We've got an integrator who is putting up a plant for composite LPG cylinders and wants a filament winding line from us, with a robot that loads and unloads it. They expect to repeat the plant, so plan on three lines a year. The liner is thin HDPE, 280 mm across and 620 mm long, with an M24 x 2 thread in the boss at each end, and it dents easily. Wound and wet it weighs up to 10 kg. Winding one takes five minutes at 200 rpm, each wet band pulls with up to 200 N, and they need 90 cylinders an hour. A cylinder of up to 1,100 mm is coming later; changing tooling for it is fine.

The bay is 21 m long, 8 m deep and 5 m clear, and nothing may leave it, the arm at full stretch included. The slab takes 30 t. There's 400 V three-phase, 100 kW, and air at 6 bar. The integrator brings the creel, resin bath, cabinets and fence, and the bands arrive from behind. If power or air fails, or someone hits a stop button, no cylinder may drop. We build the arm as well, because they want one maker answerable for everything. It must carry 150 kg at an ISO 9409-1-125-6-M10 flange, as they plan bigger grippers.

You know our shop: sawing, plate cutting, folding, welding, turning, milling and grinding, though no mill table reaches 3 m. Outside we have foundries, a forge, gear cutters, moulders, heat treaters, platers and the usual catalogue suppliers.

**Design reasoning**

**How many cylinders at once**

Ninety an hour at five minutes each means 90 × 5 / 60 = 7.5 cylinders being wound at any moment. Changing them takes time too, so I split the work: one set winds while another is changed. With half a minute lost per batch, two sets of four give 8 / 5.5 min = 87 an hour, which is short. Two sets of five give 109. That makes four stations of five spindles, twenty in all.

Each pair of stations shares one gantry and one winding carriage. A carriage per station would double the eyes, cutters and drives, and half of them would always stand idle. The shared one needs 5.9 m of travel and a free path, so headstocks and tailstocks stand in front of the beams and the carriage passes behind. Drawn back, its cutter arms end 250 mm behind the spindle axes and the headstock's cover screws reach 138 mm.

Five spindles side by side would put the last one 1.83 + 4 × 0.52 = 3.9 m from the arm's axis, beyond its 3.18 m reach to a cylinder. So I stack them, from 750 to 2,830 mm above the floor. The pitch is 520 mm because the cutters must come in between the cylinders. A knife cylinder's screws end 355 mm above the axis below, and the next liner starts at 380 mm. The stack's drawback is resin dripping from upper cylinders onto lower ones. That stays open: the drip trays hang only under the eyes, so trays that swing clear of arm and cutters must be added between the rows.

**Holding a soft liner**

A work shaft screws into each boss. The drive shaft is hollow, and the liner is blown up through it to 1.5 bar before loading. That pushes its ends apart with 0.15 × π/4 × 274² = 8.8 kN, so the 1.18 kN of the tailstock's quill can't crush it. Whether bands dent it is open: a hoop band under 200 / (140 × 0.15) = 9.5 mm wide presses harder than 1.5 bar, so width and pressure have to be settled. The chuck closes on springs with 30 kN, good for about 30,000 × 0.15 × 0.015 = 67 N m. A band takes 200 × 0.14 = 28 N m.

One 11 kW servo with a 10:1 gear drives the middle spindle and four toothed belts pass the motion on. Five bands take 140 N m. Reaching 250 rpm in half a second takes an estimated 85 N m more, and 400 N m is there. Five motors would let one spindle stop alone, but the five must stay in step anyway.

The five quills push the tailstock with 5.9 kN. One drive at the column's head would leave 5.9 × 1.6 = 9.4 kN m on blocks only 140 mm apart, so a second worm gearmotor works at the foot. Each holds 6 kN. The tailstock travels 650 mm outward for longer cylinders. There its quills' air cylinders end at 2,000 mm and the next station's motor begins at 2,085, which sets the 3.7 m station pitch.

**Straight rails on sawn tube**

The frame is S355 hollow section, sawn, drilled and welded. The top beam is 300 × 350 × 20. An estimated 600 kg carriage in the middle of a 3.7 m span bends it by FL³/48EI = 0.07 mm. Filling the beams with concrete would damp them, but 2.4 m³ adds 5.8 t and breaks the 30 t limit; the top beam also carries the cables.

No mill of ours takes a 7 m beam. Its rails and racks therefore lie on milled strips of 2.4 m or less, each set true on jack screws in 3 mm of epoxy. The rail's screws go through strip and bed into the tube.

The carriage's weight hangs about 0.58 m behind the front rail, and the rails are 0.17 m apart. The rear pair of blocks carries 5.9 × 0.58 / 0.17 = 20 kN, or 10 kN each against a rating of 53 kN. I use roller blocks there for stiffness.

**The winding axes**

- Carriage: 2.84 kN on 600 kg gives 4.7 m/s², so 1.2 m/s comes in a quarter of a second.
- Cross feed: the ball screw gives 2 kN, the bands take at most 1 kN.
- Eyes: 10 N m each, against little more than bearing drag.
- Cutter lift: 1.18 kN under about 60 kg.
- Press rollers: 5 / 0.14 = 36 N on the band.
- Knives: 754 N each; whether that cuts a wet band cleanly has to be tried.

**Reaching twenty cylinders with one arm**

The outer stations' middles are 11.7 m apart. A fixed arm 1.83 m in front covers at best √(3.18² − 1.83²) = 2.6 m to each side, which is two stations of four. So the arm rides a floor track with 12.08 m of travel. Truck, arm and load come to about 2 t; the rack drive's 6 kN gives 3 m/s². At full stretch sideways I estimate 13 kN m of tipping, about 17 kN on the worst track block, rated 77.6 kN.

The shoulder is the hard joint. The load alone takes 150 × 9.81 × 2.59 = 3.8 kN m, and I estimate 6 kN m more for the arm. That would use up the 10 kN m of motor and reducer, so a hydropneumatic cylinder pulls on a crank: 14 kN × 0.167 m = 2.3 kN m. The rest:

- A1: 6 kN m on about 2,800 kg m² gives 2.1 rad/s².
- A3: 2.0 kN m from the load and about 1.3 from the arm, against 5.
- A4 and A5: 1.2 kN m, so 150 kg may sit 0.8 m from the axis, less the hand's own share.
- A6: 700 N m, or 0.47 m.
- Fingers: 600 N each, on a 10 kg cylinder.

Cycloidal reducers with their own main bearings carry the joints. The three wrist motors sit behind the elbow and drive concentric shafts, which keeps some 28 kg off the far end of the forearm.

Base, column and link arm are sand-cast ductile iron; forearm and wrist housing are cast A356, as their weight counts at the shoulder. Welded boxes would save the patterns, but the hubs, motor wells and crank boss would all be separate pieces to weld and then bore true. The link arm's wall is 16 mm at mid-length. Most of the rest is cut plate, folded sheet, tube or turned bar, since three lines a year carry no dies or injection moulds.

**Cables, air and stopping**

Cables run inside each top beam to a supply box at its right end. Cable chains feed carriage, cross slide and truck; an arm over the beam feeds each tailstock, with slack in a loop. The robot's loom comes up through A1, and one hose takes it to the forearm.

A stop button brakes every axis, then torque goes off, the brakes close and the air is dumped. The dump valve isn't in the model yet and has to be added. Chucks and grippers stay shut on springs; check valves hold quills and cutter lift.

**Building and servicing it**

Bottom beams and posts go up first, then headstocks, then the top beam. Each strip is set true and bedded before its rail goes on. Spindles are built as cartridges on the bench and pushed in from the chuck's side; a hatch behind each gives access to its lock nut, its grease nipple and its union or coupling. The belt guard parts on the spindles' axes, so it comes off with the chucks in place. Tailstocks, carriages, track and arm follow.

**Check against the brief**

- 90 an hour: the winding allows 109. The arm then has 40 s per change, one cylinder at a time. Where it fetches liners and leaves cylinders isn't drawn yet; its cycle must be worked out from there, then tested.
- 200 rpm with 200 N bands: met, 250 rpm with 140 + 85 = 225 of 400 N m; each chuck holds 28 + 17 = 45 of its 67 N m.
- 1,100 mm cylinders: met by the tailstock, which opens to 1,270 mm. The gripper bar fits only the 620 mm cylinder, so a new one belongs to the tooling.
- Bay: met. With a cylinder in the gripper the arm sweeps 19.0 m along the bay, and the line takes 7.0 m of depth and 4.6 m of height. An 1,100 mm cylinder on the same shafts makes that about 19.4, 7.2 and 4.8 m, of 21, 8 and 5.
- 30 t: met at an estimated 25 t, to be weighed.
- 100 kW: the motors add up to 114 kW. They never all run at full power together: two of the four spindle motors wind at a time, which leaves 92 kW. Losses and starting peaks must be added up before release, and the real peak is to be tested.
- 150 kg at the flange: met on torque by these estimates, the shoulder taking 3.8 + 6 − 2.3 = 7.5 of 10 kN m; to be tested at full stretch.
- Nothing drops: springs, brakes and check valves are there to hold; to be tested with a loaded line.

Weak spots remain. Backing 350 mm off the lowest spindle with the hand level takes A5 to 118.5° of its 120°, so the path must tip the hand there. One failed spindle belt stops a whole station, so belt life has to be worked out and spares stocked. The castings' patterns are not costed, and need quotes before release.

design.py (build123d, millimetres) builds the pieces and their assembly, and ends with product, the parts list, where each made piece names the folder of its shop programs. Part 1 of 7:

FILE: design.py
"""Filament winding line for LPG cylinders: two twin gantries, a floor track and a six-axis handling robot."""

import math
from bisect import bisect
from collections import defaultdict
from itertools import accumulate

from build123d import *


X, Y, Z = Vector(1, 0, 0), Vector(0, 1, 0), Vector(0, 0, 1)
LOW = (Align.CENTER, Align.CENTER, Align.MIN)
PITCH_OF = {3: 0.5, 4: 0.7, 5: 0.8, 6: 1, 8: 1.25, 10: 1.5, 12: 1.75, 16: 2, 20: 2.5}  # ISO coarse threads
FREE = {3: 3.4, 4: 4.5, 5: 5.5, 6: 6.6, 8: 9, 10: 11, 12: 13.5, 16: 17.5, 20: 22}  # clearance holes
HEAD_OF = {3: (5.5, 2.5), 4: (7, 3), 5: (8.5, 4), 6: (10, 5), 8: (13, 6), 10: (16, 8), 12: (18, 10), 16: (24, 14), 20: (30, 17)}  # ISO 4762 head and key
LEAD = 1  # lead-in chamfer of bores and shaft ends
RUN = 0.05  # radial play inside bought units
TIGHT, SNUG = 0.04, 0.025  # interference of press fits, and of ball bearings' seats
FLAT, FLAT_LONG = 1.5, 20  # the driving flat on a shaft's end


def grid(xs, ys):
    return [(x, y) for x in xs for y in ys]


def both(size, middle=0):
    return (middle - size, middle + size)


def ring(circle, count, first=45, middle=(0, 0)):
    """Points on a bolt circle."""
    turns = [math.radians(first + 360 * k / count) for k in range(count)]
    return [(middle[0] + circle / 2 * math.cos(t), middle[1] + circle / 2 * math.sin(t)) for t in turns]


def row(first, last, pitch):
    return [first + k * pitch for k in range(int((last - first) / pitch) + 1)]


def at_x(x, points):
    return [(x, y, z) for y, z in points]


def at_y(y, points):
    return [(x, y, z) for x, z in points]


def at_z(z, points):
    return [(x, y, z) for x, y in points]

# ---- The row. A station's x counts from the middle of its vessels, a gantry's from its first station; the spindles lie in y = 0.
GANTRIES, STATIONS = (-5850, 2150), (0, 3700)
SPINDLE_PITCH, LOWEST = 520, 750
ROWS = [LOWEST + k * SPINDLE_PITCH for k in range(5)]
GAPS = [z + SPINDLE_PITCH / 2 for z in ROWS[:-1]]
DRIVEN_ROW = 2

# ---- Profile rails: rail width and height, height over the block, block width and length, its hole pitch and thread, rail screw and its pitch.
RAIL_35 = dict(w=34, h=29, high=55, wide=70, long=112, holes=50, tap=8, screw=8, pitch=80)
ROLLER_35 = dict(RAIL_35, long=124)  # roller blocks, for the overhung carriage
RAIL_45 = dict(w=45, h=38, high=60, wide=86, long=140, holes=60, tap=10, screw=12, pitch=105)
RAIL_EVERY, RACK_EVERY = 4, 8  # every hole is made and takes a screw; of the long rails every fourth is drawn, of the racks every eighth
# No mill of the shop spans a beam to face welded pads. So rails and racks lie on milled strips with a reference edge; each strip is set true by laser, on
# jack screws in a bed of epoxy, and the rail's screws go through both into the tube
SEAT_T, SEAT_EDGE, BED_T = 12, 3, 3
SEAT_HIGH = SEAT_T + BED_T
FACED = 2  # milled off the seats of a weldment, after welding

# ---- Gantry frame
BEAM_FRONT, BEAM_WIDE = 130, 300
BEAM_BACK, BEAM_MID = BEAM_FRONT + BEAM_WIDE, BEAM_FRONT + BEAM_WIDE / 2
BEAM_WALL, BEAM_R = 20, 30
TOP_Z0, TOP_Z1, BOTTOM_Z0, BOTTOM_Z1 = 3350, 3700, 90, 490
BEAM_X0, BEAM_X1 = -1260, 5880
SPLICE = 2700  # butt weld behind the second headstock, as the saw takes 6 m
END_PLATE = (350, 400, 20)
POST_X0, POST_X1 = 5470, 5820
POST_MID = (POST_X0 + POST_X1) / 2
CAP_LONG, CAP_T = 460, 25
CAP_BOLTS = grid(both(203), both(80))
SHOE = (370, 240, 10)
FOOT = (410, 880, 30)
FOOT_T = FOOT[2]
ANCHORS = grid(both(165), both(400))
WEDGES, WEDGE = (4300, 600), (260, 220)  # levelling wedges under the bottom beam
BRACE_HIGH, BRACE_T = 660, 20
SUPPLY_BOX, SUPPLY_BOX_Z, BUNDLE_D = (200, 220, 110), (TOP_Z0 + TOP_Z1) / 2, 80  # behind the top beam, where the cabinet's cables and the air plug in
SUPPLY_BOX_BOLTS, SUPPLY_HOLES_Z = grid([POST_MID], both(SUPPLY_BOX[1] / 2 + 15, SUPPLY_BOX_Z)), both(-45, SUPPLY_BOX_Z)
LANES = dict(motor=(-21, 0), head=(2, 0), stop=(13, 0), chucks=(22, 0), buffer=(30, 0), head_air=(-14, -24), carriage=(2, 15), feed=(17, 12), eye=(15, 26), carriage_bus=(28, 10), carriage_air=(-14, 22),
             tail=(0, -13), foot=(12, -12), tail_bus=(24, -11), tail_air=(-2, -25), left_stop=(9, -24), right_stop=(17, -24))  # in a station's bundle
BEAM_EARTH, EARTH_LUG_T, EARTH_LUG_LONG, EARTH_WIRE = (POST_MID - 190, SUPPLY_BOX_Z), 1.5, 24, 7  # 16 mm2, as the phases

# ---- Headstock
HEAD_X0, HEAD_X1, HEAD_FRONT = -1180, -930, -230
HEAD_MID = (HEAD_X0 + HEAD_X1) / 2
SIDE_T, BACK_T, FRONT_T = 25, 20, 12
HEAD_BACK = BEAM_FRONT - BACK_T
HEAD_KNEE, HEAD_TOP, HEAD_PEAK = 3330, 3715, 3830
HEAD_FRONT_FOLD = dict(path=[(HEAD_BACK - 20, HEAD_TOP - 20), (HEAD_FRONT, HEAD_KNEE), (HEAD_FRONT, FOOT_T)], t=FRONT_T, r=25, z=(HEAD_X0 + SIDE_T, HEAD_X1 - SIDE_T))
EAR = 70
HEAD_LOW_BOLTS, HEAD_TOP_BOLTS = grid(both(160, HEAD_MID), (170, 410)), grid(both(160, HEAD_MID), (3410, 3540))
HATCH, HATCH_LAP = (180, 300), 12  # behind each spindle, for its union, lock nut and grease nipple
HATCH_BOLTS = grid(both(HATCH[0] / 2 - 10, HEAD_MID), [ROWS[0] - HATCH[1] / 2 - 15, *GAPS[1:3], ROWS[-1] + HATCH[1] / 2 + 15])
HATCH_HOLE = 7.5  # wide, as one cover spans all five hatches
COVER_T, COVER_R, COVER_DEEP = 2, 3, 110
COVER_X = HEAD_X1 + COVER_DEEP
GUARD_HALF, GUARD_HOLE = 105, 124
GUARD_Z = (ROWS[0] - 130, ROWS[-1] + 130)  # the guard parts on the spindles' axes, so that it comes off with the chucks in place
GUARD_FOLD = dict(path=[(COVER_X, 0), (COVER_X, GUARD_HALF), (HEAD_X1, GUARD_HALF)], t=COVER_T, r=COVER_R, z=GUARD_Z)
GUARD_FRONT_FOLD = dict(path=[(HEAD_X1, -GUARD_HALF), (COVER_X, -GUARD_HALF), (COVER_X, 0)], t=COVER_T, r=COVER_R, z=(GUARD_Z[0] + 1, GUARD_Z[1] - 1))
DUCT_BACK, DUCT_Z = -110, (60, HEAD_KNEE)
DUCT_FOLD = dict(path=[(COVER_X, HEAD_FRONT + 3), (COVER_X, DUCT_BACK), (HEAD_X1, DUCT_BACK)], t=COVER_T, r=COVER_R, z=DUCT_Z)
STRIP_FOLD = dict(path=[(HEAD_X1, HEAD_FRONT + 45), (HEAD_X1, HEAD_FRONT), (COVER_X, HEAD_FRONT)], t=COVER_T, r=COVER_R, z=DUCT_Z)
GUARD_POSTS, GUARD_FRONT_POSTS = [(80, z + 110) for z in GAPS], grid([-35], GAPS)
DUCT_POSTS, STRIP_SCREWS = grid([-145], (300, 1900, 3150)), grid([HEAD_FRONT + 28], (400, 1800, 3050))
HEAD_STOP = (HEAD_X1 + 60, 1590)
DUCT_VENTS = grid([HEAD_STOP[0]], row(560, 1460, 150))
BUTTON_HOLE = 22.3  # IEC 60947-5-1 panel hole
GEAR_X, GEAR_SPIGOT = -1400, 130  # the spindle motor's axis
GEAR_BOLTS = grid(both(92), both(85))
MOTOR_SIDE, MOTOR_TOP, FAN_TOP = 250, 2440, 2830
ARM_PLATE, ARM_Z = (390, 120, 20), ROWS[DRIVEN_ROW] + 30  # torque arm
ARM_BOLTS = [(-1115, ARM_Z), (-1065, ARM_Z)]
CABINET_BOLTS, SWITCH_BOLTS = grid([50], both(215, 1185)), grid([-175], both(85, 1530))
CABINET_ENTRY, MOTOR_ENTRY, BEAM_ENTRY = (50, 1185), (30, 3260), (HEAD_MID, 3480)
DUCT_ENTRY, UNION_ENTRY, GEAR_LONG = (-160, 1450), (60, 1620), 360
CHUCK_VALVES, CHUCK_VALVES_AT = (60, 200, 70), (-150, 1200)  # in the duct
CHUCK_VALVES_BOLTS = grid([CHUCK_VALVES_AT[0]], both(CHUCK_VALVES[1] / 2 + 15, CHUCK_VALVES_AT[1]))

# ---- Spindle cartridge; z runs along the spindle from the headstock's right face
SEAT_D, CUP_D, BEARING_T, CUP_T = 60, 95, 23, 17.5  # taper roller bearing 32012
FRONT_BEARING, REAR_BEARING, NUT_FACE = 6, -98, -112  # outer faces of the two cones; the rear seal runs on a sleeve between cone and lock nut
SEAT_FIT, SEAL_T, NIPPLE_Z = SEAT_D + 0.02, 10, -45
HOUSING_D, HOUSING_END, FLANGE_D, FLANGE_T = 115, -114, 190, 18
HOUSING_BOLTS = ring(165, 4)
HUB_D, PULLEY_D, PULLEY_END = 75, 126, 102  # HTD 8M, 50 teeth
BELT_TRACKS, BELT_W, BELT_T = (34, 68), 30, 3
NOSE_D, NOSE_END, NOSE_SPIGOT = 120, 150, 60
SPIGOT_END, O_RING, O_RING_ROOM = NOSE_END + 6, (21, 2.5), 2  # the ring seals the air bore against the chuck, squeezed by a fifth
O_RING_D, O_RING_FLOOR = O_RING[0] + 2 * O_RING[1], SPIGOT_END + 0.2 - O_RING_ROOM
CHUCK_BOLTS = ring(90, 3, 60)
NUT_T, STUB_D, STUB_END, AIR_BORE = 11, 40, -180, 17.5
KEY, KEY_Z, STUB_KEY, STUB_KEY_Z = (18, 11, 56), 62, (12, 8, 40), -156  # DIN 6885 A: width, height, length
CHUCK_D, CHUCK_LONG, JAW_END = 210, 115, 245
ROLLER_D, ROLLER_OFF = 80, 42  # it takes up a belt that is 16 longer than the taut run
ROLLERS = grid([ROLLER_OFF], GAPS)
LINER_D, LINER_HALF, LINER_WALL = 280, 310, 3
WORK_D, WORK_THREAD, DRIVE_LONG, TAIL_LONG = 30, 28, 285, 125
DRIVE_BORE, VALVE_LONG = 14, 20  # the liner is blown up to 1.5 bar through the drive shaft before it is loaded, and a check valve keeps it so
VALVE_HEAD = (22, 5)  # its sealing ring is drawn tight on the shaft's end

# ---- Tailstock
TAIL_X0, TAIL_X1, TAIL_DEEP, TAIL_Z0, TAIL_Z1 = 690, 990, 200, 150, 3495
TAIL_WALL, TAIL_R = 16, 24
TAIL_SEAT_Y = BEAM_FRONT - SEAT_HIGH
TAIL_MID, TAIL_BACK = (TAIL_X0 + TAIL_X1) / 2, TAIL_SEAT_Y - RAIL_35["high"]
TAIL_FRONT = TAIL_BACK - TAIL_DEEP
TAIL_RANGE = (-350, 650)
TAIL_RAIL_X0, TAIL_RAIL_LONG, TAIL_RAIL_Z = -680, 2400, (420, 3440)
TAIL_RAIL_HOLES = row(30, TAIL_RAIL_LONG, RAIL_35["pitch"])
TAIL_BLOCKS = both(70, TAIL_MID)
TAIL_BLOCK_BOLTS = [p for x, z in grid(TAIL_BLOCKS, TAIL_RAIL_Z) for p in grid(both(RAIL_35["holes"] / 2, x), both(RAIL_35["holes"] / 2, z))]
TAIL_RACK, TAIL_RACK_DROP, TAIL_PINION_D = 24, 50, 76  # module 2, 38 teeth
TAIL_RACK_Z = TAIL_RAIL_Z[1] - TAIL_RACK_DROP
TAIL_SEAT = dict(long=TAIL_RAIL_LONG, across=(-TAIL_RACK_DROP - TAIL_RACK / 2, 28), edge=(TAIL_RACK / 2 - TAIL_RACK_DROP, -RAIL_35["w"] / 2), holes=TAIL_RAIL_HOLES, rows=((0, 8), (-TAIL_RACK_DROP, 6)))
RAIL_STOP, RAIL_STOP_HOLE, RAIL_STOP_LEAD = (70, 60, 45), 49, 60  # on the top rail, 5 beyond each end of the travel
RAIL_STOPS = [(block + travel + way * (RAIL_35["long"] / 2 + 5), way) for block, travel, way in zip(TAIL_BLOCKS, TAIL_RANGE, both(1))]
TAIL_DRIVE = (TAIL_MID + 15, TAIL_RACK_Z - TAIL_RACK / 2 - TAIL_PINION_D / 2)
TAIL_DRIVE_BOLTS, TAIL_SHAFT_D, TAIL_STUB_D, TAIL_BUSH_D = grid(both(70), both(42)), 32, 25, 40
FOOT_RACK_Z = TAIL_RAIL_Z[0] - TAIL_RACK_DROP  # a second drive, in step with the first, takes half of the quills' thrust at the column's foot
FOOT_DRIVE = (TAIL_X0 - 100, FOOT_RACK_Z - TAIL_RACK / 2 - TAIL_PINION_D / 2)
SLEEVE_D, SLEEVE_BORE, COLLAR_D, COLLAR_T, SLEEVE_THREAD = 60, 42, 76, 20, 20
ALIGN = 0.5  # play in the tubes' walls: sleeves and ball nut are lined up on assembly, then clamped
QUILL_D, QUILL_Z, QUILL_STROKE, BUSH_D, BUSH_LONG = 40, (-190, 150), 90, 46, 80
QUILL_RESERVE = 10  # the vessel stops the piston so far short of its end, and the centre stays pressed
BUSH_SHRINK = 0.06  # the bush's bore is so much larger as bought, and closes by 0.035 as it is pressed in
CENTRE_SHANK, CENTRE_DEEP = 24, 50
NOSE_THREAD, CYLINDER_D, CYLINDER_LONG, ROD_D = 45, 56, 340, 20
PANEL_DEEP = 50
PANEL_Y = TAIL_FRONT - PANEL_DEEP
PANEL_FOLD = dict(path=[(716, TAIL_FRONT), (716, PANEL_Y), (886, PANEL_Y), (886, TAIL_FRONT)], t=COVER_T, r=COVER_R, z=(1020, 1620))
TRUNK_FOLD = dict(path=[(890, TAIL_FRONT), (890, PANEL_Y), (975, PANEL_Y), (975, TAIL_FRONT)], t=COVER_T, r=COVER_R, z=(760, 3100))
PANEL_POSTS, TRUNK_POSTS = grid([775], (1180, 1570)), grid([932], (860, 1950, 3000))
QUILL_BUTTONS, TAIL_STOP, TAIL_START = grid([848], row(1200, 1560, 85)), (760, 1085), (848, 1085)
QUILL_LAMPS = [(790, z) for z in ROWS if not PANEL_FOLD["z"][0] < z < PANEL_FOLD["z"][1]]
LAMP_SCREWS = [(u, z - 45) for x, z in QUILL_LAMPS for u in both(45, x)]
MAST, MAST_Z, MAST_Y, MAST_LEAN = (100, 60, 4), (3290, 3790), -70, 18  # the cable arm's upright
BOOM_END, BOOM_DROP = 640, 220  # its cables drop out over the top beam and lie on it in a loop, clear of the carriage's chain
BOX_X1, BOX_Y0, BOX_Y1, BOX_Z0, BOX_Z1 = 1350, -160, -46, 1130, 1610
BOX_FOLD = dict(path=[(BOX_X1, BOX_Y0 + 3), (BOX_X1, BOX_Y1), (TAIL_X1, BOX_Y1), (TAIL_X1, BOX_Y0 + 3)], t=COVER_T, r=COVER_R, z=(BOX_Z0 + 3, BOX_Z1 - 3))
DOOR_FOLD = dict(path=[(BOX_Y1, BOX_Z1), (BOX_Y0, BOX_Z1), (BOX_Y0, BOX_Z0), (BOX_Y1, BOX_Z0)], t=COVER_T, r=1.6, z=(TAIL_X1, BOX_X1))
BOX_BOLTS = grid([-82], (1180, 1560))
DOOR_POSTS = [(1060, 1170), (1310, 1570)]
VALVES, VALVE_BLOCK = (1215, 1370), (100, 380)
VALVE_BOLTS = grid([VALVES[0]], both(205, VALVES[1]))
BOX_ENTRY, BOX_EARTH = (-76, 1370), (-85, 1240)
BOX_HOSES, BOX_FEED, GROMMET_HOLE = grid([1115], (1175, 1565)), (1055, 1565), 40  # in its back wall, so that the door comes off freely
TAIL_FEED, CARRIAGE_FEED = (1500, BEAM_BACK - 70), (1760, 3530)  # where cables leave the top beam's top and its back
BOARD, BOARD_AT, BOARD_STAND = (90, 130, 1.6), (1085, 1330), 10  # valve driver board
BOARD_HOLES = grid(both(39), both(59))
BOARD_SUPPLY, CHANNEL_PITCH = (-22, 57), 18
TERMINALS, TERMINALS_AT = (50, 110, 30), (1055, 1480)  # terminal strip
TERMINALS_BOLTS = grid([TERMINALS_AT[0]], both(40, TERMINALS_AT[1]))

# ---- Winding carriage; x counts from the middle of its eye bar
CARRIAGES, CARRIAGE_RANGE = (-370, 700), (-850, 5050)
LONG_RAIL_X0, LONG_RAIL_LONG, LONG_RAIL_Y = -1140, 6480, both(85, BEAM_MID)
LONG_RAIL_HOLES = row(40, LONG_RAIL_LONG, RAIL_35["pitch"])
LONG_RACK, LONG_RACK_Z, LONG_PINION_D = 30, 3440, 95.49  # module 3, 30 teeth at a helix of 19.53 degrees
LONG_SEAT = dict(long=LONG_RAIL_LONG / 3, across=both(25), edge=(-25, -RAIL_35["w"] / 2), holes=LONG_RAIL_HOLES[:len(LONG_RAIL_HOLES) // 3], rows=((0, 8),))
RACK_SEAT = dict(LONG_SEAT, edge=(-25, -LONG_RACK / 2))
SADDLE_HALF, SADDLE_Y, SADDLE_T = 230, (150, 1380), 25
SADDLE_TOP = TOP_Z0 - SEAT_HIGH - RAIL_35["high"] + FACED
SADDLE_LOW = SADDLE_TOP - SADDLE_T
SADDLE_BLOCKS = both(160)
SADDLE_BOLTS = [p for x, y in grid(SADDLE_BLOCKS, LONG_RAIL_Y) for p in grid(both(RAIL_35["holes"] / 2, x), both(RAIL_35["holes"] / 2, y))]
LONG_BUFFER, FEED_BUFFER = dict(stroke=50, body=(60, 80, 105), pad=44, drop=80), dict(stroke=20, body=(60, 50, 40), pad=20, drop=27)
BUFFERS = [(CARRIAGE_RANGE[0] - SADDLE_HALF - 5, -1), (CARRIAGE_RANGE[1] + SADDLE_HALF + 5, 1)]
BUFFER_LEAD = 95
RIB_X, RIB_HIGH, RIB_END, BRACKET_T = both(190), 170, 1200, 20
SADDLE_BEAM = (170, 1100, 150)  # under both edges, from the blocks out past the eye bar: from, to and depth
PINION_Z, BRACKET_Y = LONG_RACK_Z - LONG_RACK / 2 - LONG_PINION_D / 2, BEAM_BACK + SEAT_HIGH + 45
CROSS_RAIL_X, CROSS_RAIL_Y0, CROSS_RAIL_LONG, CROSS_STROKE = both(90), 150, 840, 400
CROSS_RAIL_HOLES = row(20, CROSS_RAIL_LONG, RAIL_35["pitch"])
BAR_WIDE, BAR_DEEP, BAR_WALL, BAR_R, BAR_FRONT, BAR_Z0 = 200, 150, 10, 15, 700, 570
BAR_BACK, BAR_MID = BAR_FRONT + BAR_DEEP, BAR_FRONT + BAR_DEEP / 2
SLIDE, SLIDE_BLOCKS = (400, 370, 20), both(130)
SLIDE_TOP = SADDLE_LOW + FACED - RAIL_35["high"]
BAR_Z1 = SLIDE_TOP - SLIDE[2]
SLIDE_BOLTS = [p for x, y in grid(CROSS_RAIL_X, SLIDE_BLOCKS) for p in grid(both(RAIL_35["holes"] / 2, x), both(RAIL_35["holes"] / 2, y))]
SCREW_Z, SCREW_D, SCREW_LEAD, SCREW_FRONT, BALL_NUT_D = 3135, 32, 20, 340, 58
BALL_NUT_BOLTS = [(x, y) for x, y in ring(74, 6, 0) if abs(y) > 1]
HANGER_Y = 1030
FEED_DOG, FEED_DOG_Y = (50, 40), 805  # on the slide, between two buffers that it misses by 5 at the ends of its stroke
FEED_BUFFERS = [(FEED_DOG_Y - CROSS_STROKE - 5, -1), (FEED_DOG_Y + BRACKET_T + 5, 1)]
SADDLE_HOLES, CARRIAGE_BOX, CARRIAGE_BOX_AT = [(0, 985), (0, SADDLE_Y[1] - 50)], (90, 140, 70), (-60, 1180)
CARRIAGE_BOX_BOLTS = grid([CARRIAGE_BOX_AT[0]], both(CARRIAGE_BOX[1] / 2 + 15, CARRIAGE_BOX_AT[1]))
# The carriage's cable chain rolls in a gutter behind the top beam; the cross feed's loops out behind the saddle.
LONG_CHAIN = dict(wide=110, high=64, r=100, pitch=90, long=3400, fixed=1970, middle=BEAM_BACK + 70, floor=3490)
GUTTER_T, GUTTER_X = 4, (1890, 5170)
GUTTER_FOLD = dict(path=[(BEAM_BACK, 3640), *grid((BEAM_BACK, BEAM_BACK + 140), [LONG_CHAIN["floor"] - GUTTER_T]), (BEAM_BACK + 140, 3560)], t=GUTTER_T, r=5, z=GUTTER_X)
GUTTER_BOLTS, LONG_CHAIN_BOLTS = grid(row(GUTTER_X[0] + 40, GUTTER_X[1], 640), [3620]), grid([LONG_CHAIN["fixed"] - 30], both(30, LONG_CHAIN["middle"]))
LONG_CHAIN_TOP = LONG_CHAIN["floor"] + LONG_CHAIN["high"] + 2 * LONG_CHAIN["r"]
TOW_X, TOW_HALF, TOW_Y, TOW_T = -130, 40, BEAM_BACK + 150, 15
TOW_BOLTS = grid(both(22, TOW_X), [LONG_CHAIN_TOP - 28])
FEED_CHAIN = dict(wide=50, high=40, r=90, pitch=50, middle=170, fixed=1290, loop=1590, moving=BAR_MID + SLIDE[1] / 2)
FEED_CHAIN_END, SLIDE_HOLE = 60, (FEED_CHAIN["middle"], 840)
FEED_CHAIN_BOLTS, POST_TOP = grid(both(14, FEED_CHAIN["middle"]), [FEED_CHAIN["fixed"] - 20]), SLIDE_TOP + 2 * FEED_CHAIN["r"]
FEED_END_BOLTS = grid(both(12, FEED_CHAIN["middle"]), [FEED_CHAIN["moving"] - FEED_CHAIN_END / 2])
EYE_CUP, EYE_D, EYE_BEARING_T, EYE_TUBE, EYE_BORE = 47, 30, 9, 36, 18  # bearing 61906
EYE_TIP, EYE_HEAD_D, EYE_HEAD_LONG, EYE_SOCKET, EYE_MOUTH, EYE_PIN = 250, 80, 70, 30, 58, 12
EYE_PULLEY_D, EYE_PULLEY_LONG, EYE_TRACKS, EYE_BELT_W = 64.8, 66, (19, 43), 20  # HTD 8M, 26 teeth
EYE_MOTOR_Z, HOOD_Y = ROWS[-1] + 152, BAR_BACK + 105
EYE_IDLER_D, EYE_IDLER_OFF, MOTOR_IDLER_OFF = 80, 30, 35.5  # they take up belts that are 8 and 24 longer than the taut run
EYE_IDLERS = grid([-EYE_IDLER_OFF], GAPS) + [(-MOTOR_IDLER_OFF, (ROWS[-1] + EYE_MOTOR_Z) / 2)]
# Creel, tensioners and resin bath stand behind the line and are left out, as the cabinets are. Each wet band comes in between four rollers, and runs through its eye on two ceramic rings.
EYELET, FAIRLEAD_BOLTS = (16, 22, 10), grid(both(57), [0])
HOOD_FOLD = dict(path=[(BAR_WIDE / 2 + 4, BAR_BACK - 50), (BAR_WIDE / 2 + 4, HOOD_Y), (-BAR_WIDE / 2 - 4, HOOD_Y), (-BAR_WIDE / 2 - 4, BAR_BACK - 50)], t=4, r=5, z=(ROWS[0] - 80, EYE_MOTOR_Z + 70))
HOOD_BOLTS = grid([BAR_BACK - 32], (ROWS[0] + 130, ROWS[-1] + 60))
CUTTER_ARM, CUTTER_RISE, CUTTER_X, CUTTER_BAR = (60, 100, 4), 230, 75, (100, 2200, 15)
CUTTER_LONG, JAW_DEEP, JAW_HIGH, JAW_WIDE, JAW_T = 380, 76, 100, 80, 6
CUTTER_FRONT = BAR_FRONT - RAIL_35["high"] - CUTTER_BAR[2]
CUTTER_RAIL_X, CUTTER_RAIL_Z0, CUTTER_RAIL_LONG, CUTTER_BLOCKS = 62, 860, 2000, (1150, 2720)
CUTTER_RAIL_HOLES = row(40, CUTTER_RAIL_LONG, RAIL_35["pitch"])
CUTTER_BOLTS = [p for z in CUTTER_BLOCKS for p in grid(both(RAIL_35["holes"] / 2, CUTTER_RAIL_X), both(RAIL_35["holes"] / 2, z))]
CUTTER_VALVES, CUTTER_VALVES_Z = (90, 200, 70), ROWS[1] + CUTTER_RISE + SPINDLE_PITCH / 2
CUTTER_VALVES_BOLTS = grid([CUTTER_X], both(CUTTER_VALVES[1] / 2 + 15, CUTTER_VALVES_Z))
LIFT_AT, LIFT_Z, LIFT_STROKE, LIFT_NUT_T, LIFT_LUG_T = (150, 690), 1700, 200, 10, 15
LIFT_REACH, LIFT_PORTS = LIFT_STROKE + 40, (20, LIFT_STROKE + 80)
LIFT_LOOP = (190, 690, 2050)  # the middle of an S in the valves' hose and lead, which draws out as the bar goes down
JAW_FOLD = dict(path=[(-JAW_DEEP, -JAW_HIGH / 2), (0, -JAW_HIGH / 2), (0, JAW_HIGH / 2), (-JAW_DEEP, JAW_HIGH / 2)], t=JAW_T, r=8, z=both(JAW_WIDE / 2))
KNIFE_X, KNIFE_Y = CUTTER_ARM[0] / 2 - CUTTER_X, CUTTER_FRONT - CUTTER_LONG + JAW_WIDE / 2  # from the jaw's back; in line with the eye
KNIFE, ANVIL, CLAMP_PAD = (50, 16, 38), (56, 30, 10), (50, 6, 20)
KNIFE_STROKE, PAD_LEAD = 22, 2  # the anvil stops the piston 3 short of its end
KNIFE_CYLINDER_BOLTS, ANVIL_BOLTS = [(19, 19), (-19, -19)], [(-18, 0), (18, 0)]  # ISO 21287, bore 40
PRESS_AT, PRESS_PARK, PRESS_SWING, PRESS_SHAFT = (365, 25), 5, 90, 12  # the pivot's y, and its height over the arm's middle
PRESS_LEVER, PRESS_ROLLER, PRESS_BOLTS = (140, 28, 12), (32, 56), grid(both(31), [0])
PRESS_OUT = CUTTER_ARM[0] + 2 + PRESS_LEVER[2]
PRESS_PORTS = (35, 55)  # one swings the roller on, the other lifts it
TRAY_RIM, TRAY_T, TRAY_Y = 35, 3, (410, 1060)  # under the eyes' mouths and the fairleads
TRAY_FOLD = dict(path=[(-190, TRAY_RIM), (-160, 0), (160, 0), (190, TRAY_RIM)], t=TRAY_T, r=4, z=TRAY_Y)
TRAY_BOLTS, TRAY_HANGER_T = grid(both(20, BAR_MID), [BAR_Z0 + 50]), 4

# ---- Servo motors: flange side, length, length of the gear in front, bolt circle, screw, spigot, shaft and its length
CARRIAGE_MOTOR = dict(side=140, long=430, gear=130, circle=165, screw=10, spigot=110, shaft=32, out=63, slots=0)
FEED_MOTOR = dict(side=130, long=290, gear=70, circle=165, screw=10, spigot=110, shaft=40, out=20)
EYE_MOTOR = dict(side=100, long=290, gear=90, circle=115, screw=8, spigot=80, shaft=EYE_D, out=80)
MOTOR_FLANGE, MESH_ROOM = 14, 4  # a rack's motor slides so far in the slots of its flange, to set the mesh

# ---- Floor track; y counts from its middle
TRACK_Y, TRACK_LONG, TRACK_LENGTHS = -1830, 1930, 7
TRACK_END = TRACK_LONG * TRACK_LENGTHS / 2
TRACK_STARTS = row(-TRACK_END, TRACK_END - 1, TRACK_LONG)
GAUGE, GIRDER, GIRDER_Z0, PAD_T = 275, (150, 250, 12), 140, 50
GIRDER_Z1, GIRDER_OUT = GIRDER_Z0 + GIRDER[1], GAUGE + GIRDER[0] / 2
PAD_Z = GIRDER_Z1 + BED_T
PAD_TOP, PAD_GROOVE = PAD_Z + PAD_T, (-RAIL_45["w"] / 2, RAIL_45["w"] / 2 + 5)  # the rail lies against the groove's inner edge
TRACK_RAIL_Z = PAD_TOP - SEAT_EDGE
PAD_HOLES = [TRACK_LONG / 2 + u for u in row(-8.5 * RAIL_45["pitch"], 8.5 * RAIL_45["pitch"], RAIL_45["pitch"])]
PAD_JACKS = grid([TRACK_LONG / 2 + k * 8 * RAIL_45["pitch"] for k in (-1, 0, 1)], both(42))
TRACK_BED = dict(long=TRACK_LONG, across=both(GIRDER[0] / 2 - 1.5 * GIRDER[2]), holes=PAD_HOLES, rows=((0, 12),))
TRACK_HOLES = [x + TRACK_END + u for x in TRACK_STARTS for u in PAD_HOLES]
LID_TOP, LID_SCREW_Y = 503, 216
LID_FOLD = dict(path=[(-229, PAD_TOP), (-186, PAD_TOP), (-160, LID_TOP), (160, LID_TOP), (186, PAD_TOP), (229, PAD_TOP)], t=3, r=4, z=(1, TRACK_LONG - 1))
LID_HOLES = both(735, TRACK_LONG / 2)
TRACK_JOINTS = TRACK_STARTS[1:]  # the girders are butt-welded, each joint on a braced foot
GUIDE_FEET = (-6100, -4150, -2250, TRACK_JOINTS[2], 0, 710, 2030, 3280, 4530, 5780, 6620)  # these reach out under the chain
TRACK_FEET = sorted({-GUIDE_FEET[-1], *GUIDE_FEET, *TRACK_JOINTS})
SOLE_HALF, SOLE_Y, JOINT_SOLE_Y, WEB_T, STRUT_Y = 125, (-680, 700), (-430, 700), 20, GAUGE + 45
SOLE_ANCHORS, SOLE_JACKS, SOLE_EARTH = [(75, -385), (-75, 640)], [(-40, -385), (75, 640)], (-75, -385)  # levelled by the jack screws, then grouted
CHAIN_Y, CHAIN_WIDE, CHAIN_HIGH, CHAIN_R, CHAIN_PITCH = -550, 190, 90, 220, 125
GUIDE_FOLD = dict(path=[(CHAIN_Y - 120, 175), (CHAIN_Y - 120, FOOT_T), (CHAIN_Y + 120, FOOT_T), (CHAIN_Y + 120, 175)], t=8, r=10, z=both(SOLE_HALF))
TROUGH_Z, TROUGH_X0, TROUGH_LONG = FOOT_T + GUIDE_FOLD["t"], -6220, 4320
TROUGH_FOLD = dict(path=[(CHAIN_Y - 110, 105), (CHAIN_Y - 110, TROUGH_Z), (CHAIN_Y + 110, TROUGH_Z), (CHAIN_Y + 110, 105)], t=3, r=10, z=(0, TROUGH_LONG))
CHAIN_FLOOR = TROUGH_Z + TROUGH_FOLD["t"]
RAMPS, RAMP_T = (*GUIDE_FEET[1:3], -460), 4  # left of its fixed end the upper run glides on these, as high as on the lower run
RAMP_FOLD = dict(path=[(-270, 0), (-225, 0), (-90, CHAIN_HIGH - RAMP_T), (90, CHAIN_HIGH - RAMP_T), (225, 0), (270, 0)], t=RAMP_T, r=5, z=both(CHAIN_WIDE / 2))
CHAIN_FIXED, CHAIN_LOOP, CHAIN_SAG, CHAIN_UPPER = 150, 4430, 3000, 335
CHAIN_BOLTS, CHAIN_ANCHOR_T = grid([-50], both(50)), 15
TRACK_BOX, TRACK_BOX_X = (150, 160, 45), -215  # in the trough, under the level of the ramps, where the controller's cables plug in
TRACK_BOX_BOLTS = grid(both(TRACK_BOX[1] / 2 + 15, TRACK_BOX_X), [0])
TRACK_RACK, TRACK_PINION_D = 40, 100  # module 4, 25 teeth
TRACK_RACK_Z = PAD_Z + PAD_T / 2
TRACK_PINION_Z = TRACK_RACK_Z - TRACK_RACK / 2 - TRACK_PINION_D / 2
TRACK_MOTOR = dict(side=180, long=400, gear=130, circle=215, screw=12, spigot=130, shaft=40, out=66, slots=90)
STOP_T, STOP_Z, STOP_BUFFER, TRUCK_END_T = 30, 565, 125, 20  # the end plates rise 90 above the covers to meet the buffers
STOP_BOLTS, STOP_FLANGE, STOP_BODY = grid(both(35), both(35)), (90, 12), (60, 200)
TRUCK_X, TRUCK_HALF, TRUCK_WIDE, DECK_T, SILL = 1070, 560, 480, 40, (120, 150, 12)
SILL_Z = TRACK_RAIL_Z + RAIL_45["high"]
DECK_Z = SILL_Z - FACED + SILL[1]
DECK_TOP = DECK_Z + DECK_T
BASE_Z, DECK_SEAT, SILL_SEAT = DECK_TOP - FACED, (970, 680), 170
TRUCK_BLOCKS = both(470)
TRUCK_BOLTS = [p for x, y in grid(TRUCK_BLOCKS, both(GAUGE)) for p in grid(both(RAIL_45["holes"] / 2, x), both(RAIL_45["holes"] / 2, y))]
ACCESS_D, DECK_ENTRY = 18, (0, -150)  # the blocks' screws and their key go down through deck and sill
TRUCK_TRAVEL = 6040  # to each side of the track's middle
SKIRT_Y, SKIRT_T, SKIRT_LOW, TRACK_DRIVE_X = 400, 20, 300, -250
CHAIN_MOVING = -180  # the chain's end, from the robot's axis
DRIVER_FOLD = dict(path=[(CHAIN_Y - 100, CHAIN_UPPER + CHAIN_HIGH / 2), (-SKIRT_Y - SKIRT_T, CHAIN_UPPER + CHAIN_HIGH / 2), (-SKIRT_Y - SKIRT_T, 580)], t=12, r=18, z=(CHAIN_MOVING - 110, CHAIN_MOVING + 10))

# ---- Robot. Angles count as on its controller: A2 is -90 with the link arm upright, A3 is 0 with the forearm in line with it.
HEADING, A2_POSE, A3_POSE, A5_POSE = 114, -142, 153, -11
A2_RANGE, A3_RANGE = (-146, -6), (-115, 155)
SHOULDER_X, SHOULDER_Z, LINK_LONG, FORE_LONG, FORE_DROP, HAND_LONG = 350, 750, 1250, 1100, 55, 240
# Cycloidal reducers with their own main bearings: flange, height, floor over the input gear, bolts to the motor's link, output face and its bolts, pilot
A1_GEAR = dict(d=440, high=100, floor=42, circle=410, count=12, screw=12, out=366, out_circle=290, out_count=8, out_screw=16, pilot=130, shaft=32, off=120, hollow=56)
A2_GEAR = dict(d=420, high=110, floor=42, circle=390, count=16, screw=12, out=346, out_circle=200, out_count=16, out_screw=16, pilot=130, shaft=32, off=0, hollow=0)
A3_GEAR = dict(d=310, high=85, floor=36, circle=280, count=16, screw=12, out=240, out_circle=160, out_count=12, out_screw=16, pilot=110, shaft=28, off=0, hollow=0)
A4_GEAR = dict(d=236, high=75, floor=34, circle=210, count=8, screw=10, out=176, out_circle=124, out_count=12, out_screw=10, pilot=100, shaft=50, off=0, hollow=44)
A5_GEAR = dict(d=222, high=70, floor=26, circle=202, count=12, screw=10, out=174, out_circle=140, out_count=12, out_screw=12, pilot=50, shaft=20, off=0, hollow=0)
A6_GEAR = dict(d=160, high=60, floor=20, circle=140, count=8, screw=10, out=110, out_circle=62, out_count=10, out_screw=10, pilot=80, shaft=20, off=0, hollow=0)
GAUGE_DROP = 14  # under the output face: each axis is mastered where the pin of its gauge cartridge falls into the output's notch
MAIN_MOTOR = dict(side=180, long=310, gear=0, circle=215, screw=12, spigot=130, shaft=32, out=80)
ELBOW_MOTOR = dict(side=150, long=250, gear=0, circle=165, screw=10, spigot=110, shaft=28, out=278)
WRIST_MOTOR = dict(side=110, long=220, gear=0, circle=130, screw=8, spigot=95, shaft=24, out=83)
STOCK = 3  # left on the castings' machined faces
DRAFT = math.tan(math.radians(2))
BASE_D, BASE_FLANGE, BASE_HIGH, BASE_ROOF = 950, 45, 245, 35
BASE_BOLTS, BASE_DOWELS = ring(860, 8, 22.5), ring(860, 2, 0)
PLUG_BOX, PLUG_BOX_Y, BASE_EARTH = (110, 200, 215), -425, (300, -300)
PLUG_BOX_BOLTS = grid(both(PLUG_BOX[1] / 2 + 15), [PLUG_BOX_Y])
TABLE_Z, TABLE_T, TABLE_SKIN = BASE_HIGH + A1_GEAR["high"], 40, 2.5  # the seats are milled so deep into both sides of the plate
TABLE_TOP = TABLE_Z + TABLE_T
COLUMN_BOLTS = grid(both(102, 186), both(107, 35)) + grid(both(121, 186), [35]) + grid([186], both(129, 35))
COLUMN_DOWELS, TABLE_EYES = [(135, -94), (237, 164)], [(-190, 195), (-150, -215), (200, -180)]  # M12 for lifting eyes
LINK_FACE, LINK_MID = 130, 250  # to the right of the robot's middle plane
CHEEK_FACE = A2_GEAR["high"] - LINK_FACE
COLUMN_MID, COLUMN_R, COLUMN_LEFT, COLUMN_WELL = 50, 228, 126, 396
# Rows of the castings: place along the link, from and to across it, from and to along the joint's axis, fullness, parting
COLUMN_ROWS = [(370, 42, 322, -122, 188, 3.6, COLUMN_MID), (410, 45, 335, -116, 186, 3.6, COLUMN_MID), (470, 66, 410, -62, 160, 3.6, COLUMN_MID), (530, 90, 485, -13, 123, 3.8, COLUMN_MID),
               (620, 118, 530, -10, 120, 4, COLUMN_MID), (720, 140, 540, -8, 114, 4, COLUMN_MID)]
COLUMN_ROOM = [(300, 86, 286, -72, 142, 3.4, COLUMN_MID), (410, 86, 292, -70, 140, 3.4, COLUMN_MID), (470, 96, 366, -28, 128, 3.4, COLUMN_MID), (530, 112, 436, 11, 101, 3.6, COLUMN_MID), (640, 142, 470, 14, 98, 3.6, COLUMN_MID)]
LINK_ROWS = [(30, -186, 186, 165, 288, 3.6, LINK_MID), (210, -178, 178, 170, 302, 3.4, LINK_MID), (450, -150, 150, 192, 372, 3, LINK_MID), (700, -132, 132, 205, 392, 3, LINK_MID),
             (950, -124, 124, 208, 372, 3, LINK_MID), (1220, -132, 132, 214, 334, 3.4, LINK_MID)]
LINK_ROOM = [(60, -80, 80, 195, 272, 3, LINK_MID), (230, -150, 150, 190, 290, 3.2, LINK_MID), (450, -134, 134, 208, 356, 3, LINK_MID), (700, -116, 116, 221, 376, 3, LINK_MID),
             (950, -108, 108, 224, 356, 3, LINK_MID), (1080, -96, 96, 232, 334, 3, LINK_MID), (1200, -56, 56, 240, 312, 3, LINK_MID)]
FORE_HALF = 122
ELBOW_FACE, HUB_FLOOR = FORE_HALF + A3_GEAR["high"], 32
LINK_HUBS = [dict(x=0, r=212, face=LINK_FACE, top=305, well=270, gear=A2_GEAR), dict(x=LINK_LONG, r=162, face=ELBOW_FACE, top=350, well=210, gear=A3_GEAR)]
CRANK, TRUNNION, BALANCER_Y, BALANCER_D, BALANCER_LONG = 185, (-220, 600), -350, 150, 430
LUG_Y, LUG_T, ARCH_X, ARCH_T = -270, 25, -232, 12
CRANK_SPIGOT, CRANK_BOSS_R, TRUNNION_BUSH, BOSS_D, BOSS_LONG = (50, 60), 58, (40, 44, 40), 70, 80
RESOLVER_BOX, RESOLVER_AT = (170, 270, 110), (20, 625)
RESOLVER_BOLTS = grid(both(RESOLVER_BOX[1] / 2 + 15, RESOLVER_AT[0]), [RESOLVER_AT[1]])
FORE_BACK, FORE_FRONT, FORE_HUB_R = -230, 600, 160
FORE_ROWS = [(-270, -135, 245, -104, 104, 4, 0), (-100, -140, 238, -105, 105, 4, 0), (60, -136, 205, -105, 105, 3.6, 0), (250, -76, 172, -102, 102, 2.8, 0), (450, -46, 156, -99, 99, 2.2, 0), (560, -62, 172, -117, 117, 2, 0), (640, -66, 176, -121, 121, 2, 0)]
FORE_ROOM = [(-250, -115, 225, -76, 76, 4, 0), (-160, -117, 225, -78, 78, 4, 0), (40, -120, 190, -84, 84, 3.6, 0), (250, -58, 156, -82, 82, 2.8, 0), (450, -28, 138, -81, 81, 2.2, 0), (520, -28, 138, -83, 83, 2, 0), (560, -24, 134, -79, 79, 2, 0)]
MOTOR_PLATE_T, WRIST_MOTOR_STEP = 20, 125
MOTOR_PLATE_BOLTS = grid((-25, 135), both(89)) + grid([FORE_DROP], both(90))
MOTOR_PLATE_DOWELS = [(FORE_DROP - 40, 90), (FORE_DROP + 40, -90)]
# The hose passes round the swing of the balancer's tail and runs forward into a loop beside the shoulder, which unwinds as the link arm swings down
HOSE_BACK, HOSE_SIDE, HOSE_Z, HOSE_R = TRUNNION[0] - BALANCER_LONG - 120, 490, 480, 200
WRIST_TURN, WRIST_TURN_R, WRIST_TURN_LEAD = (20, 360, 640), 115, 160  # the grippers' hoses hang in one loose turn beside the forearm
VALVE_BOX, VALVE_BOX_Y = (150, 290, 150), -224
VALVE_BOX_BOLTS = grid([VALVE_BOX_Y], both(VALVE_BOX[1] / 2 + 15))
WRIST_X0, WRIST_X1, WRIST_FLOOR, WRIST_HALF, WRIST_HIGH = FORE_FRONT + A4_GEAR["high"], 900, 28, 145, 104
BEVEL_X, BEVEL_BOLTS = 820, grid(both(130), both(45))
A5_TEETH, A6_TEETH = (39, 51), (18, 28)  # of the two bevel pairs, from the axes' crossing
BEVEL_END, A6_BEVEL_END = 72, A6_TEETH[0] + FLAT_LONG  # the backs of their hubs
CHEEK_T, CHEEK_FLOOR, CHEEK_R, CHEEK_RIM, CHEEK_X = 45, 15, 125, 16, 840
CHEEK_BOLTS, CHEEK_DOWELS = grid(row(800, 880, 26), both(62)), grid((778, 882), [0])
CHEEK_LID_BOLTS = grid((CHEEK_X, 970, FORE_LONG), both(CHEEK_R - CHEEK_RIM / 2)) + grid((CHEEK_X - CHEEK_R + CHEEK_RIM / 2, FORE_LONG + CHEEK_R - CHEEK_RIM / 2), [0])
WRIST_PULLEY_D, WRIST_PULLEY_LONG, WRIST_TRACK, WRIST_BELT_W = 75, 25, 5, 15  # HTD 5M, 48 teeth
WRIST_IDLER_D, WRIST_IDLER, FORE_IDLER_OFF = 50, ((BEVEL_X + FORE_LONG) / 2, 19), 41  # they take up belts that are 15 and 10 longer than the taut run
CROSS_D, CROSS_CUP, CROSS_BEARING_T, CROSS_SHOULDER = 20, 42, 12, 36  # bearing 6004, close behind each driving pulley
PULLEY_PLANE, A6_INPUT_END = CHEEK_T - 2 - WRIST_PULLEY_LONG, 36
CROSS_LONG, A6_INPUT_LONG = (WRIST_HALF + PULLEY_PLANE + WRIST_PULLEY_LONG - end + FLAT_LONG for end in (BEVEL_END, A6_INPUT_END))
SWING_LEFT, SWING_RIGHT, SWING_R, SWING_FRONT = WRIST_HALF - A5_GEAR["high"], -105, 90, 150
SWING_HUB, SWING_COLLAR, SWING_CUP, SWING_BEARING_T, SWING_STOP = 60, 68, 85, 13, 78  # bearing 61912, and the shoulder under its outer ring
TOOL_D, TOOL_T, TOOL_BOLTS, TOOL_RECESS = 160, HAND_LONG - SWING_FRONT - A6_GEAR["high"], ring(125, 6, 0), 80  # ISO 9409-1-125-6-M10
TOOL_DOWEL, DOWEL_LONG, TOOL_FLOOR, TOOL_SPIGOT = (0, 62.5), 24, 10, 7  # the recess stays 10 deep over the screws' heads
SWING_DOWEL = (0, A5_GEAR["out_circle"] / 2)  # the pilot centres the swing housing, and one diamond pin clocks it
GRIP_PLATE_T, GRIP_BAR, GRIP_AT, GRIPPER, GRIP_STROKE, FINGER_T, FINGER_REACH = 20, (60, 860, 6), 375, (70, 130, 70), 25, 12, 90
GRIP_TUBE, GRIP_SHUT = 50, GRIP_STROKE - 3  # the work shaft stops each jaw 3 short of its end
GRIPPER_BOLTS, GRIP_BOLTS = [(-22, 0), (22, 0)], [(y, x) for x, y in TOOL_BOLTS if abs(y) > 1]


# ======== Features that many pieces share

def facing(point, way):
    """A place whose z points along way."""
    return Plane(Vector(point), z_dir=way).location


def outline(points, radius=0, plane=Plane.XY):
    with BuildSketch(plane) as sketch:
        Polygon(*points, align=None)
        if radius:
            fillet(sketch.vertices(), radius)
    return sketch.sketch


def oblong(xs, ys, radius=0, plane=Plane.XY):
    return outline([(xs[0], ys[0]), (xs[1], ys[0]), (xs[1], ys[1]), (xs[0], ys[1])], radius, plane)


def hollow_section(wide, high, wall, radius, middle=(0, 0), plane=Plane.XY):
    with BuildSketch(plane) as sketch:
        with Locations(middle):
            RectangleRounded(wide, high, radius)
            RectangleRounded(wide - 2 * wall, high - 2 * wall, radius - wall, mode=Mode.SUBTRACT)
    return sketch.sketch


def half_section(outside, inside=None):
    """The section of a round piece, from (diameter, z) points with z rising."""
    inside = inside or [(0, outside[0][1]), (0, outside[-1][1])]
    return outline([(d / 2, z) for d, z in outside + inside[::-1]], plane=Plane.XZ)


def fold_corners(fold):
    """For each bend of a folded sheet: its signed angle, the radius on the face that the path gives, and the set-back."""
    path = [Vector(*p) for p in fold["path"]]
    corners = []
    for a, b, c in zip(path, path[1:], path[2:]):
        angle = math.atan2((b - a).cross(c - b).Z, (b - a).dot(c - b))
        radius = fold["r"] + fold["t"] * (angle > 0)
        corners.append((angle, radius, radius * math.tan(abs(angle) / 2)))
    return corners


def folded(fold):
    """The section of a folded sheet, at its first z: the path is one face, and the metal lies to its left."""
    path, t = [Vector(*p, fold["z"][0]) for p in fold["path"]], fold["t"]
    ways = [(b - a).normalized() for a, b in zip(path, path[1:])]
    backs = [0, *[c[2] for c in fold_corners(fold)], 0]
    edges, ends = [], []
    for side in (0, t):
        runs = [(a + w * p + Z.cross(w) * side, b - w * q + Z.cross(w) * side) for a, b, w, p, q in zip(path, path[1:], ways, backs, backs[1:])]
        edges += [Edge.make_line(a, b) for a, b in runs]
        edges += [Edge.make_tangent_arc(a[1], w, b[0]) for a, b, w in zip(runs, runs[1:], ways)]
        ends.append((runs[0][0], runs[-1][1]))
    return Face(Wire.combine(edges + [Edge.make_line(a, b) for a, b in zip(*ends)])[0])


def fold_up(fold):
    extrude(folded(fold), fold["z"][1] - fold["z"][0], dir=Z)


def boss(points, d, way, high):
    with Locations(*[facing(p, way) for p in points]):
        Cylinder(d / 2, high, align=LOW)


def hexagon(across, z0, z1):
    extrude(outline(ring(across / math.cos(math.pi / 6), 6, 0), plane=Plane.XY.offset(z0)), z1 - z0, dir=Z)


def block(xs, ys, zs, mode=Mode.ADD, radius=0):
    extrude(oblong(sorted(xs), sorted(ys), radius, Plane.XY.offset(min(zs))), abs(zs[1] - zs[0]), dir=Z, mode=mode)


def bore(points, d, way, deep):
    """Holes from the points along way."""
    if points:
        with Locations(*[facing(p, way) for p in points]):
            Cylinder(d / 2, deep, align=LOW, mode=Mode.SUBTRACT)


def through(points, d):
    """Holes through a piece that lies flat."""
    with Locations(*points):
        Hole(d / 2)


def blind_tap(points, d, way, deep):
    """Tapped holes that end in the metal: the thread, and the core hole three pitches further."""
    bore(points, d, way, deep)
    bore(points, round(d - PITCH_OF[d], 1), way, deep + 3 * PITCH_OF[d])


def blind_seat(points, d, way, deep):
    """Holes that end in the metal, with the drill's point."""
    bore(points, d, way, deep)
    with Locations(*[facing(Vector(p) + way * deep, way) for p in points]):
        Cone(d / 2, 0, d / 2 / math.tan(math.radians(59)), align=LOW, mode=Mode.SUBTRACT)


def keyed_bore(d, z0, z1):
    """A bore with its keyway, DIN 6885."""
    bore([(0, 0, z0)], d, Z, z1 - z0)
    block((0, d / 2 + d / 10 + 0.3), both(d / 7), (z0, z1), Mode.SUBTRACT)


def keyed_shaft(d, z0, z1, key):
    """A shaft whose key lies between the two z of key."""
    revolve(half_section([(d, z0), (d, z1 - LEAD), (d - 2 * LEAD, z1)]), Axis.Z)
    block((0, d / 2 + d / 10), both(d / 7), key)


def flatted_bore(d, z0, z1, flat_at):
    """A bore that a shaft with a flat slides into; the flat lies from flat_at on. Removable retaining compound takes up the play."""
    bore([(0, 0, z0)], d + 0.02, Z, z1 - z0)
    block((d / 2 - FLAT, d / 2), both(math.sqrt(d * FLAT)), (flat_at, flat_at + FLAT_LONG))


def tapped(points, d, way, deep, pitch=None):
    return [{"male": False, "d": d, "pitch": pitch or PITCH_OF[d], "from": list(p), "to": list(Vector(p) + way * deep)} for p in points]


def thread(d, pitch, z0, z1, male=True):
    return [{"male": male, "d": d, "pitch": pitch, "from": [0, 0, z0], "to": [0, 0, z1]}]

# ======== Bought parts that serve in many places

def make_screw(d, long):  # ISO 4762
    head, key = HEAD_OF[d]
    with BuildPart() as p:
        revolve(half_section([(d, -long), (d, 0), (head, 0), (head, d)]), Axis.Z)
        extrude(outline(ring(key / math.cos(math.pi / 6), 6), plane=Plane.XY.offset(d)), 0.55 * d, dir=-Z, mode=Mode.SUBTRACT)
    return p.part


def make_set_screw(d, long):  # ISO 4026
    with BuildPart() as p:
        revolve(half_section([(0.6 * d, -long), (d, 0.2 * d - long), (d, 0)]), Axis.Z)
        extrude(outline(ring(0.58 * d, 6)), d / 2, dir=-Z, mode=Mode.SUBTRACT)
    return p.part


def make_nut(d, across, high):  # ISO 7040, with its nylon ring
    with BuildPart() as p:
        hexagon(across, 0, high)
        revolve(half_section([(0.94 * across, high), (0.8 * across, high + 0.3 * d)]), Axis.Z)
        through([(0, 0)], d)
    return p.part


def make_earth_lug():
    """The wire leaves along x."""
    with BuildPart() as p:
        Cylinder(8, EARTH_LUG_T, align=LOW)
        block((0, 14), both(3.5), (0, EARTH_LUG_T))
        boss([(13, 0, EARTH_WIRE / 2 + 0.7)], EARTH_WIRE + 1, X, EARTH_LUG_LONG - 13)
        through([(0, 0)], 8.4)
    return p.part


def make_grommet():
    """The sheet's outer face is z = 0."""
    with BuildPart() as p:
        revolve(half_section([(GROMMET_HOLE - 2, -COVER_T - 4), (GROMMET_HOLE + 3, -COVER_T), (GROMMET_HOLE, -COVER_T), (GROMMET_HOLE, 0), (GROMMET_HOLE + 8, 0), (GROMMET_HOLE + 6, 2.2)]), Axis.Z)
        through([(0, 0)], GROMMET_HOLE - 8)
    return p.part


def make_ring(bore_d, outer, long):
    """A bush, a seal or a bearing's ring."""
    edge = min(0.5, (outer - bore_d) / 8)
    with BuildPart() as p:
        revolve(half_section([(outer - 2 * edge, 0), (outer, edge), (outer, long - edge), (outer - 2 * edge, long)], [(bore_d, 0), (bore_d, long)]), Axis.Z)
    return p.part


def make_standoff(long, d=8, stud=12):
    with BuildPart() as p:
        hexagon(HEAD_OF[d][0], 0, long)
        boss([(0, 0, 0)], d, -Z, stud)
        bore([(0, 0, long)], d, -Z, min(20, long - 2))
    return p.part


def make_anchor():
    with BuildPart() as p:
        revolve(half_section([(20, 0), (20, FOOT_T), (37, FOOT_T), (37, FOOT_T + 3), (20, FOOT_T + 3), (20, FOOT_T + 32)]), Axis.Z)
        hexagon(30, FOOT_T + 3, FOOT_T + 21)
    return p.part


def make_lock_nut(d, outer, thick):  # DIN 981
    with BuildPart() as p:
        revolve(half_section([(outer - 7, 0), (outer, 2), (outer, thick)], [(d, 0), (d, thick)]), Axis.Z)
        with PolarLocations(outer / 2, 4):
            Box(6, 7, 2 * thick, mode=Mode.SUBTRACT)
    return p.part


def rail_section(size, play, x):
    w, h = size["w"] / 2 + play, size["h"]
    side = [(w, -play), (w, 0.45 * h), (w - 4, 0.58 * h), (w - 4, 0.68 * h), (w, 0.8 * h), (w, h + play)]
    return outline(side + [(-y, z) for y, z in side[::-1]], plane=Plane.YZ.offset(x))


def make_rail(size, long, holes):
    with BuildPart() as p:
        extrude(rail_section(size, 0, 0), long, dir=X)
        with Locations(*[(x, 0, size["h"]) for x in holes]):
            CounterBoreHole(FREE[size["screw"]] / 2, HEAD_OF[size["screw"]][0] / 2 + 0.5, size["screw"] + 4)
    return p.part


def block_holes(size):
    return at_z(size["high"], grid(both(size["holes"] / 2), both(size["holes"] / 2)))


def make_runner_block(size):
    with BuildPart() as p:
        block(both(size["long"] / 2 - 16), both(size["wide"] / 2), (8, size["high"]))
        block(both(size["long"] / 2), both(size["wide"] / 2 - 1), (8, size["high"] - 3))
        extrude(rail_section(size, RUN, -size["long"]), 2 * size["long"], dir=X, mode=Mode.SUBTRACT)
        bore(block_holes(size), size["tap"], -Z, 16)
    return p.part


def make_rail_stop():
    """Rides on a rail like a block; its pad faces -x."""
    long, wide, high = RAIL_STOP
    with BuildPart() as p:
        block((12, long), both(wide / 2), (8, high))
        block((0, 12), both(wide / 2 - 5), (12, high - 3))
        extrude(rail_section(RAIL_35, 0, 0), long, dir=X, mode=Mode.SUBTRACT)
        through([(RAIL_STOP_HOLE, 0)], FREE[8])
    return p.part


def make_rack(side, long, holes, screw):
    """Lies on z = 0 along x, drawn to its pitch line."""
    with BuildPart() as p:
        block((0, long), both(side / 2), (0, side))
        with Locations(*[(x, 0, side) for x in holes]):
            CounterBoreHole(FREE[screw] / 2, HEAD_OF[screw][0] / 2 + 0.5, screw + 1)
    return p.part


def make_pinion(d, shaft, wide):
    with BuildPart() as p:
        revolve(half_section([(d - 4, 0), (d - 0.4, 2), (d - 0.4, wide - 2), (d - 4, wide)]), Axis.Z)
        keyed_bore(shaft - TIGHT, 0, wide)  # shrunk on
    return p.part
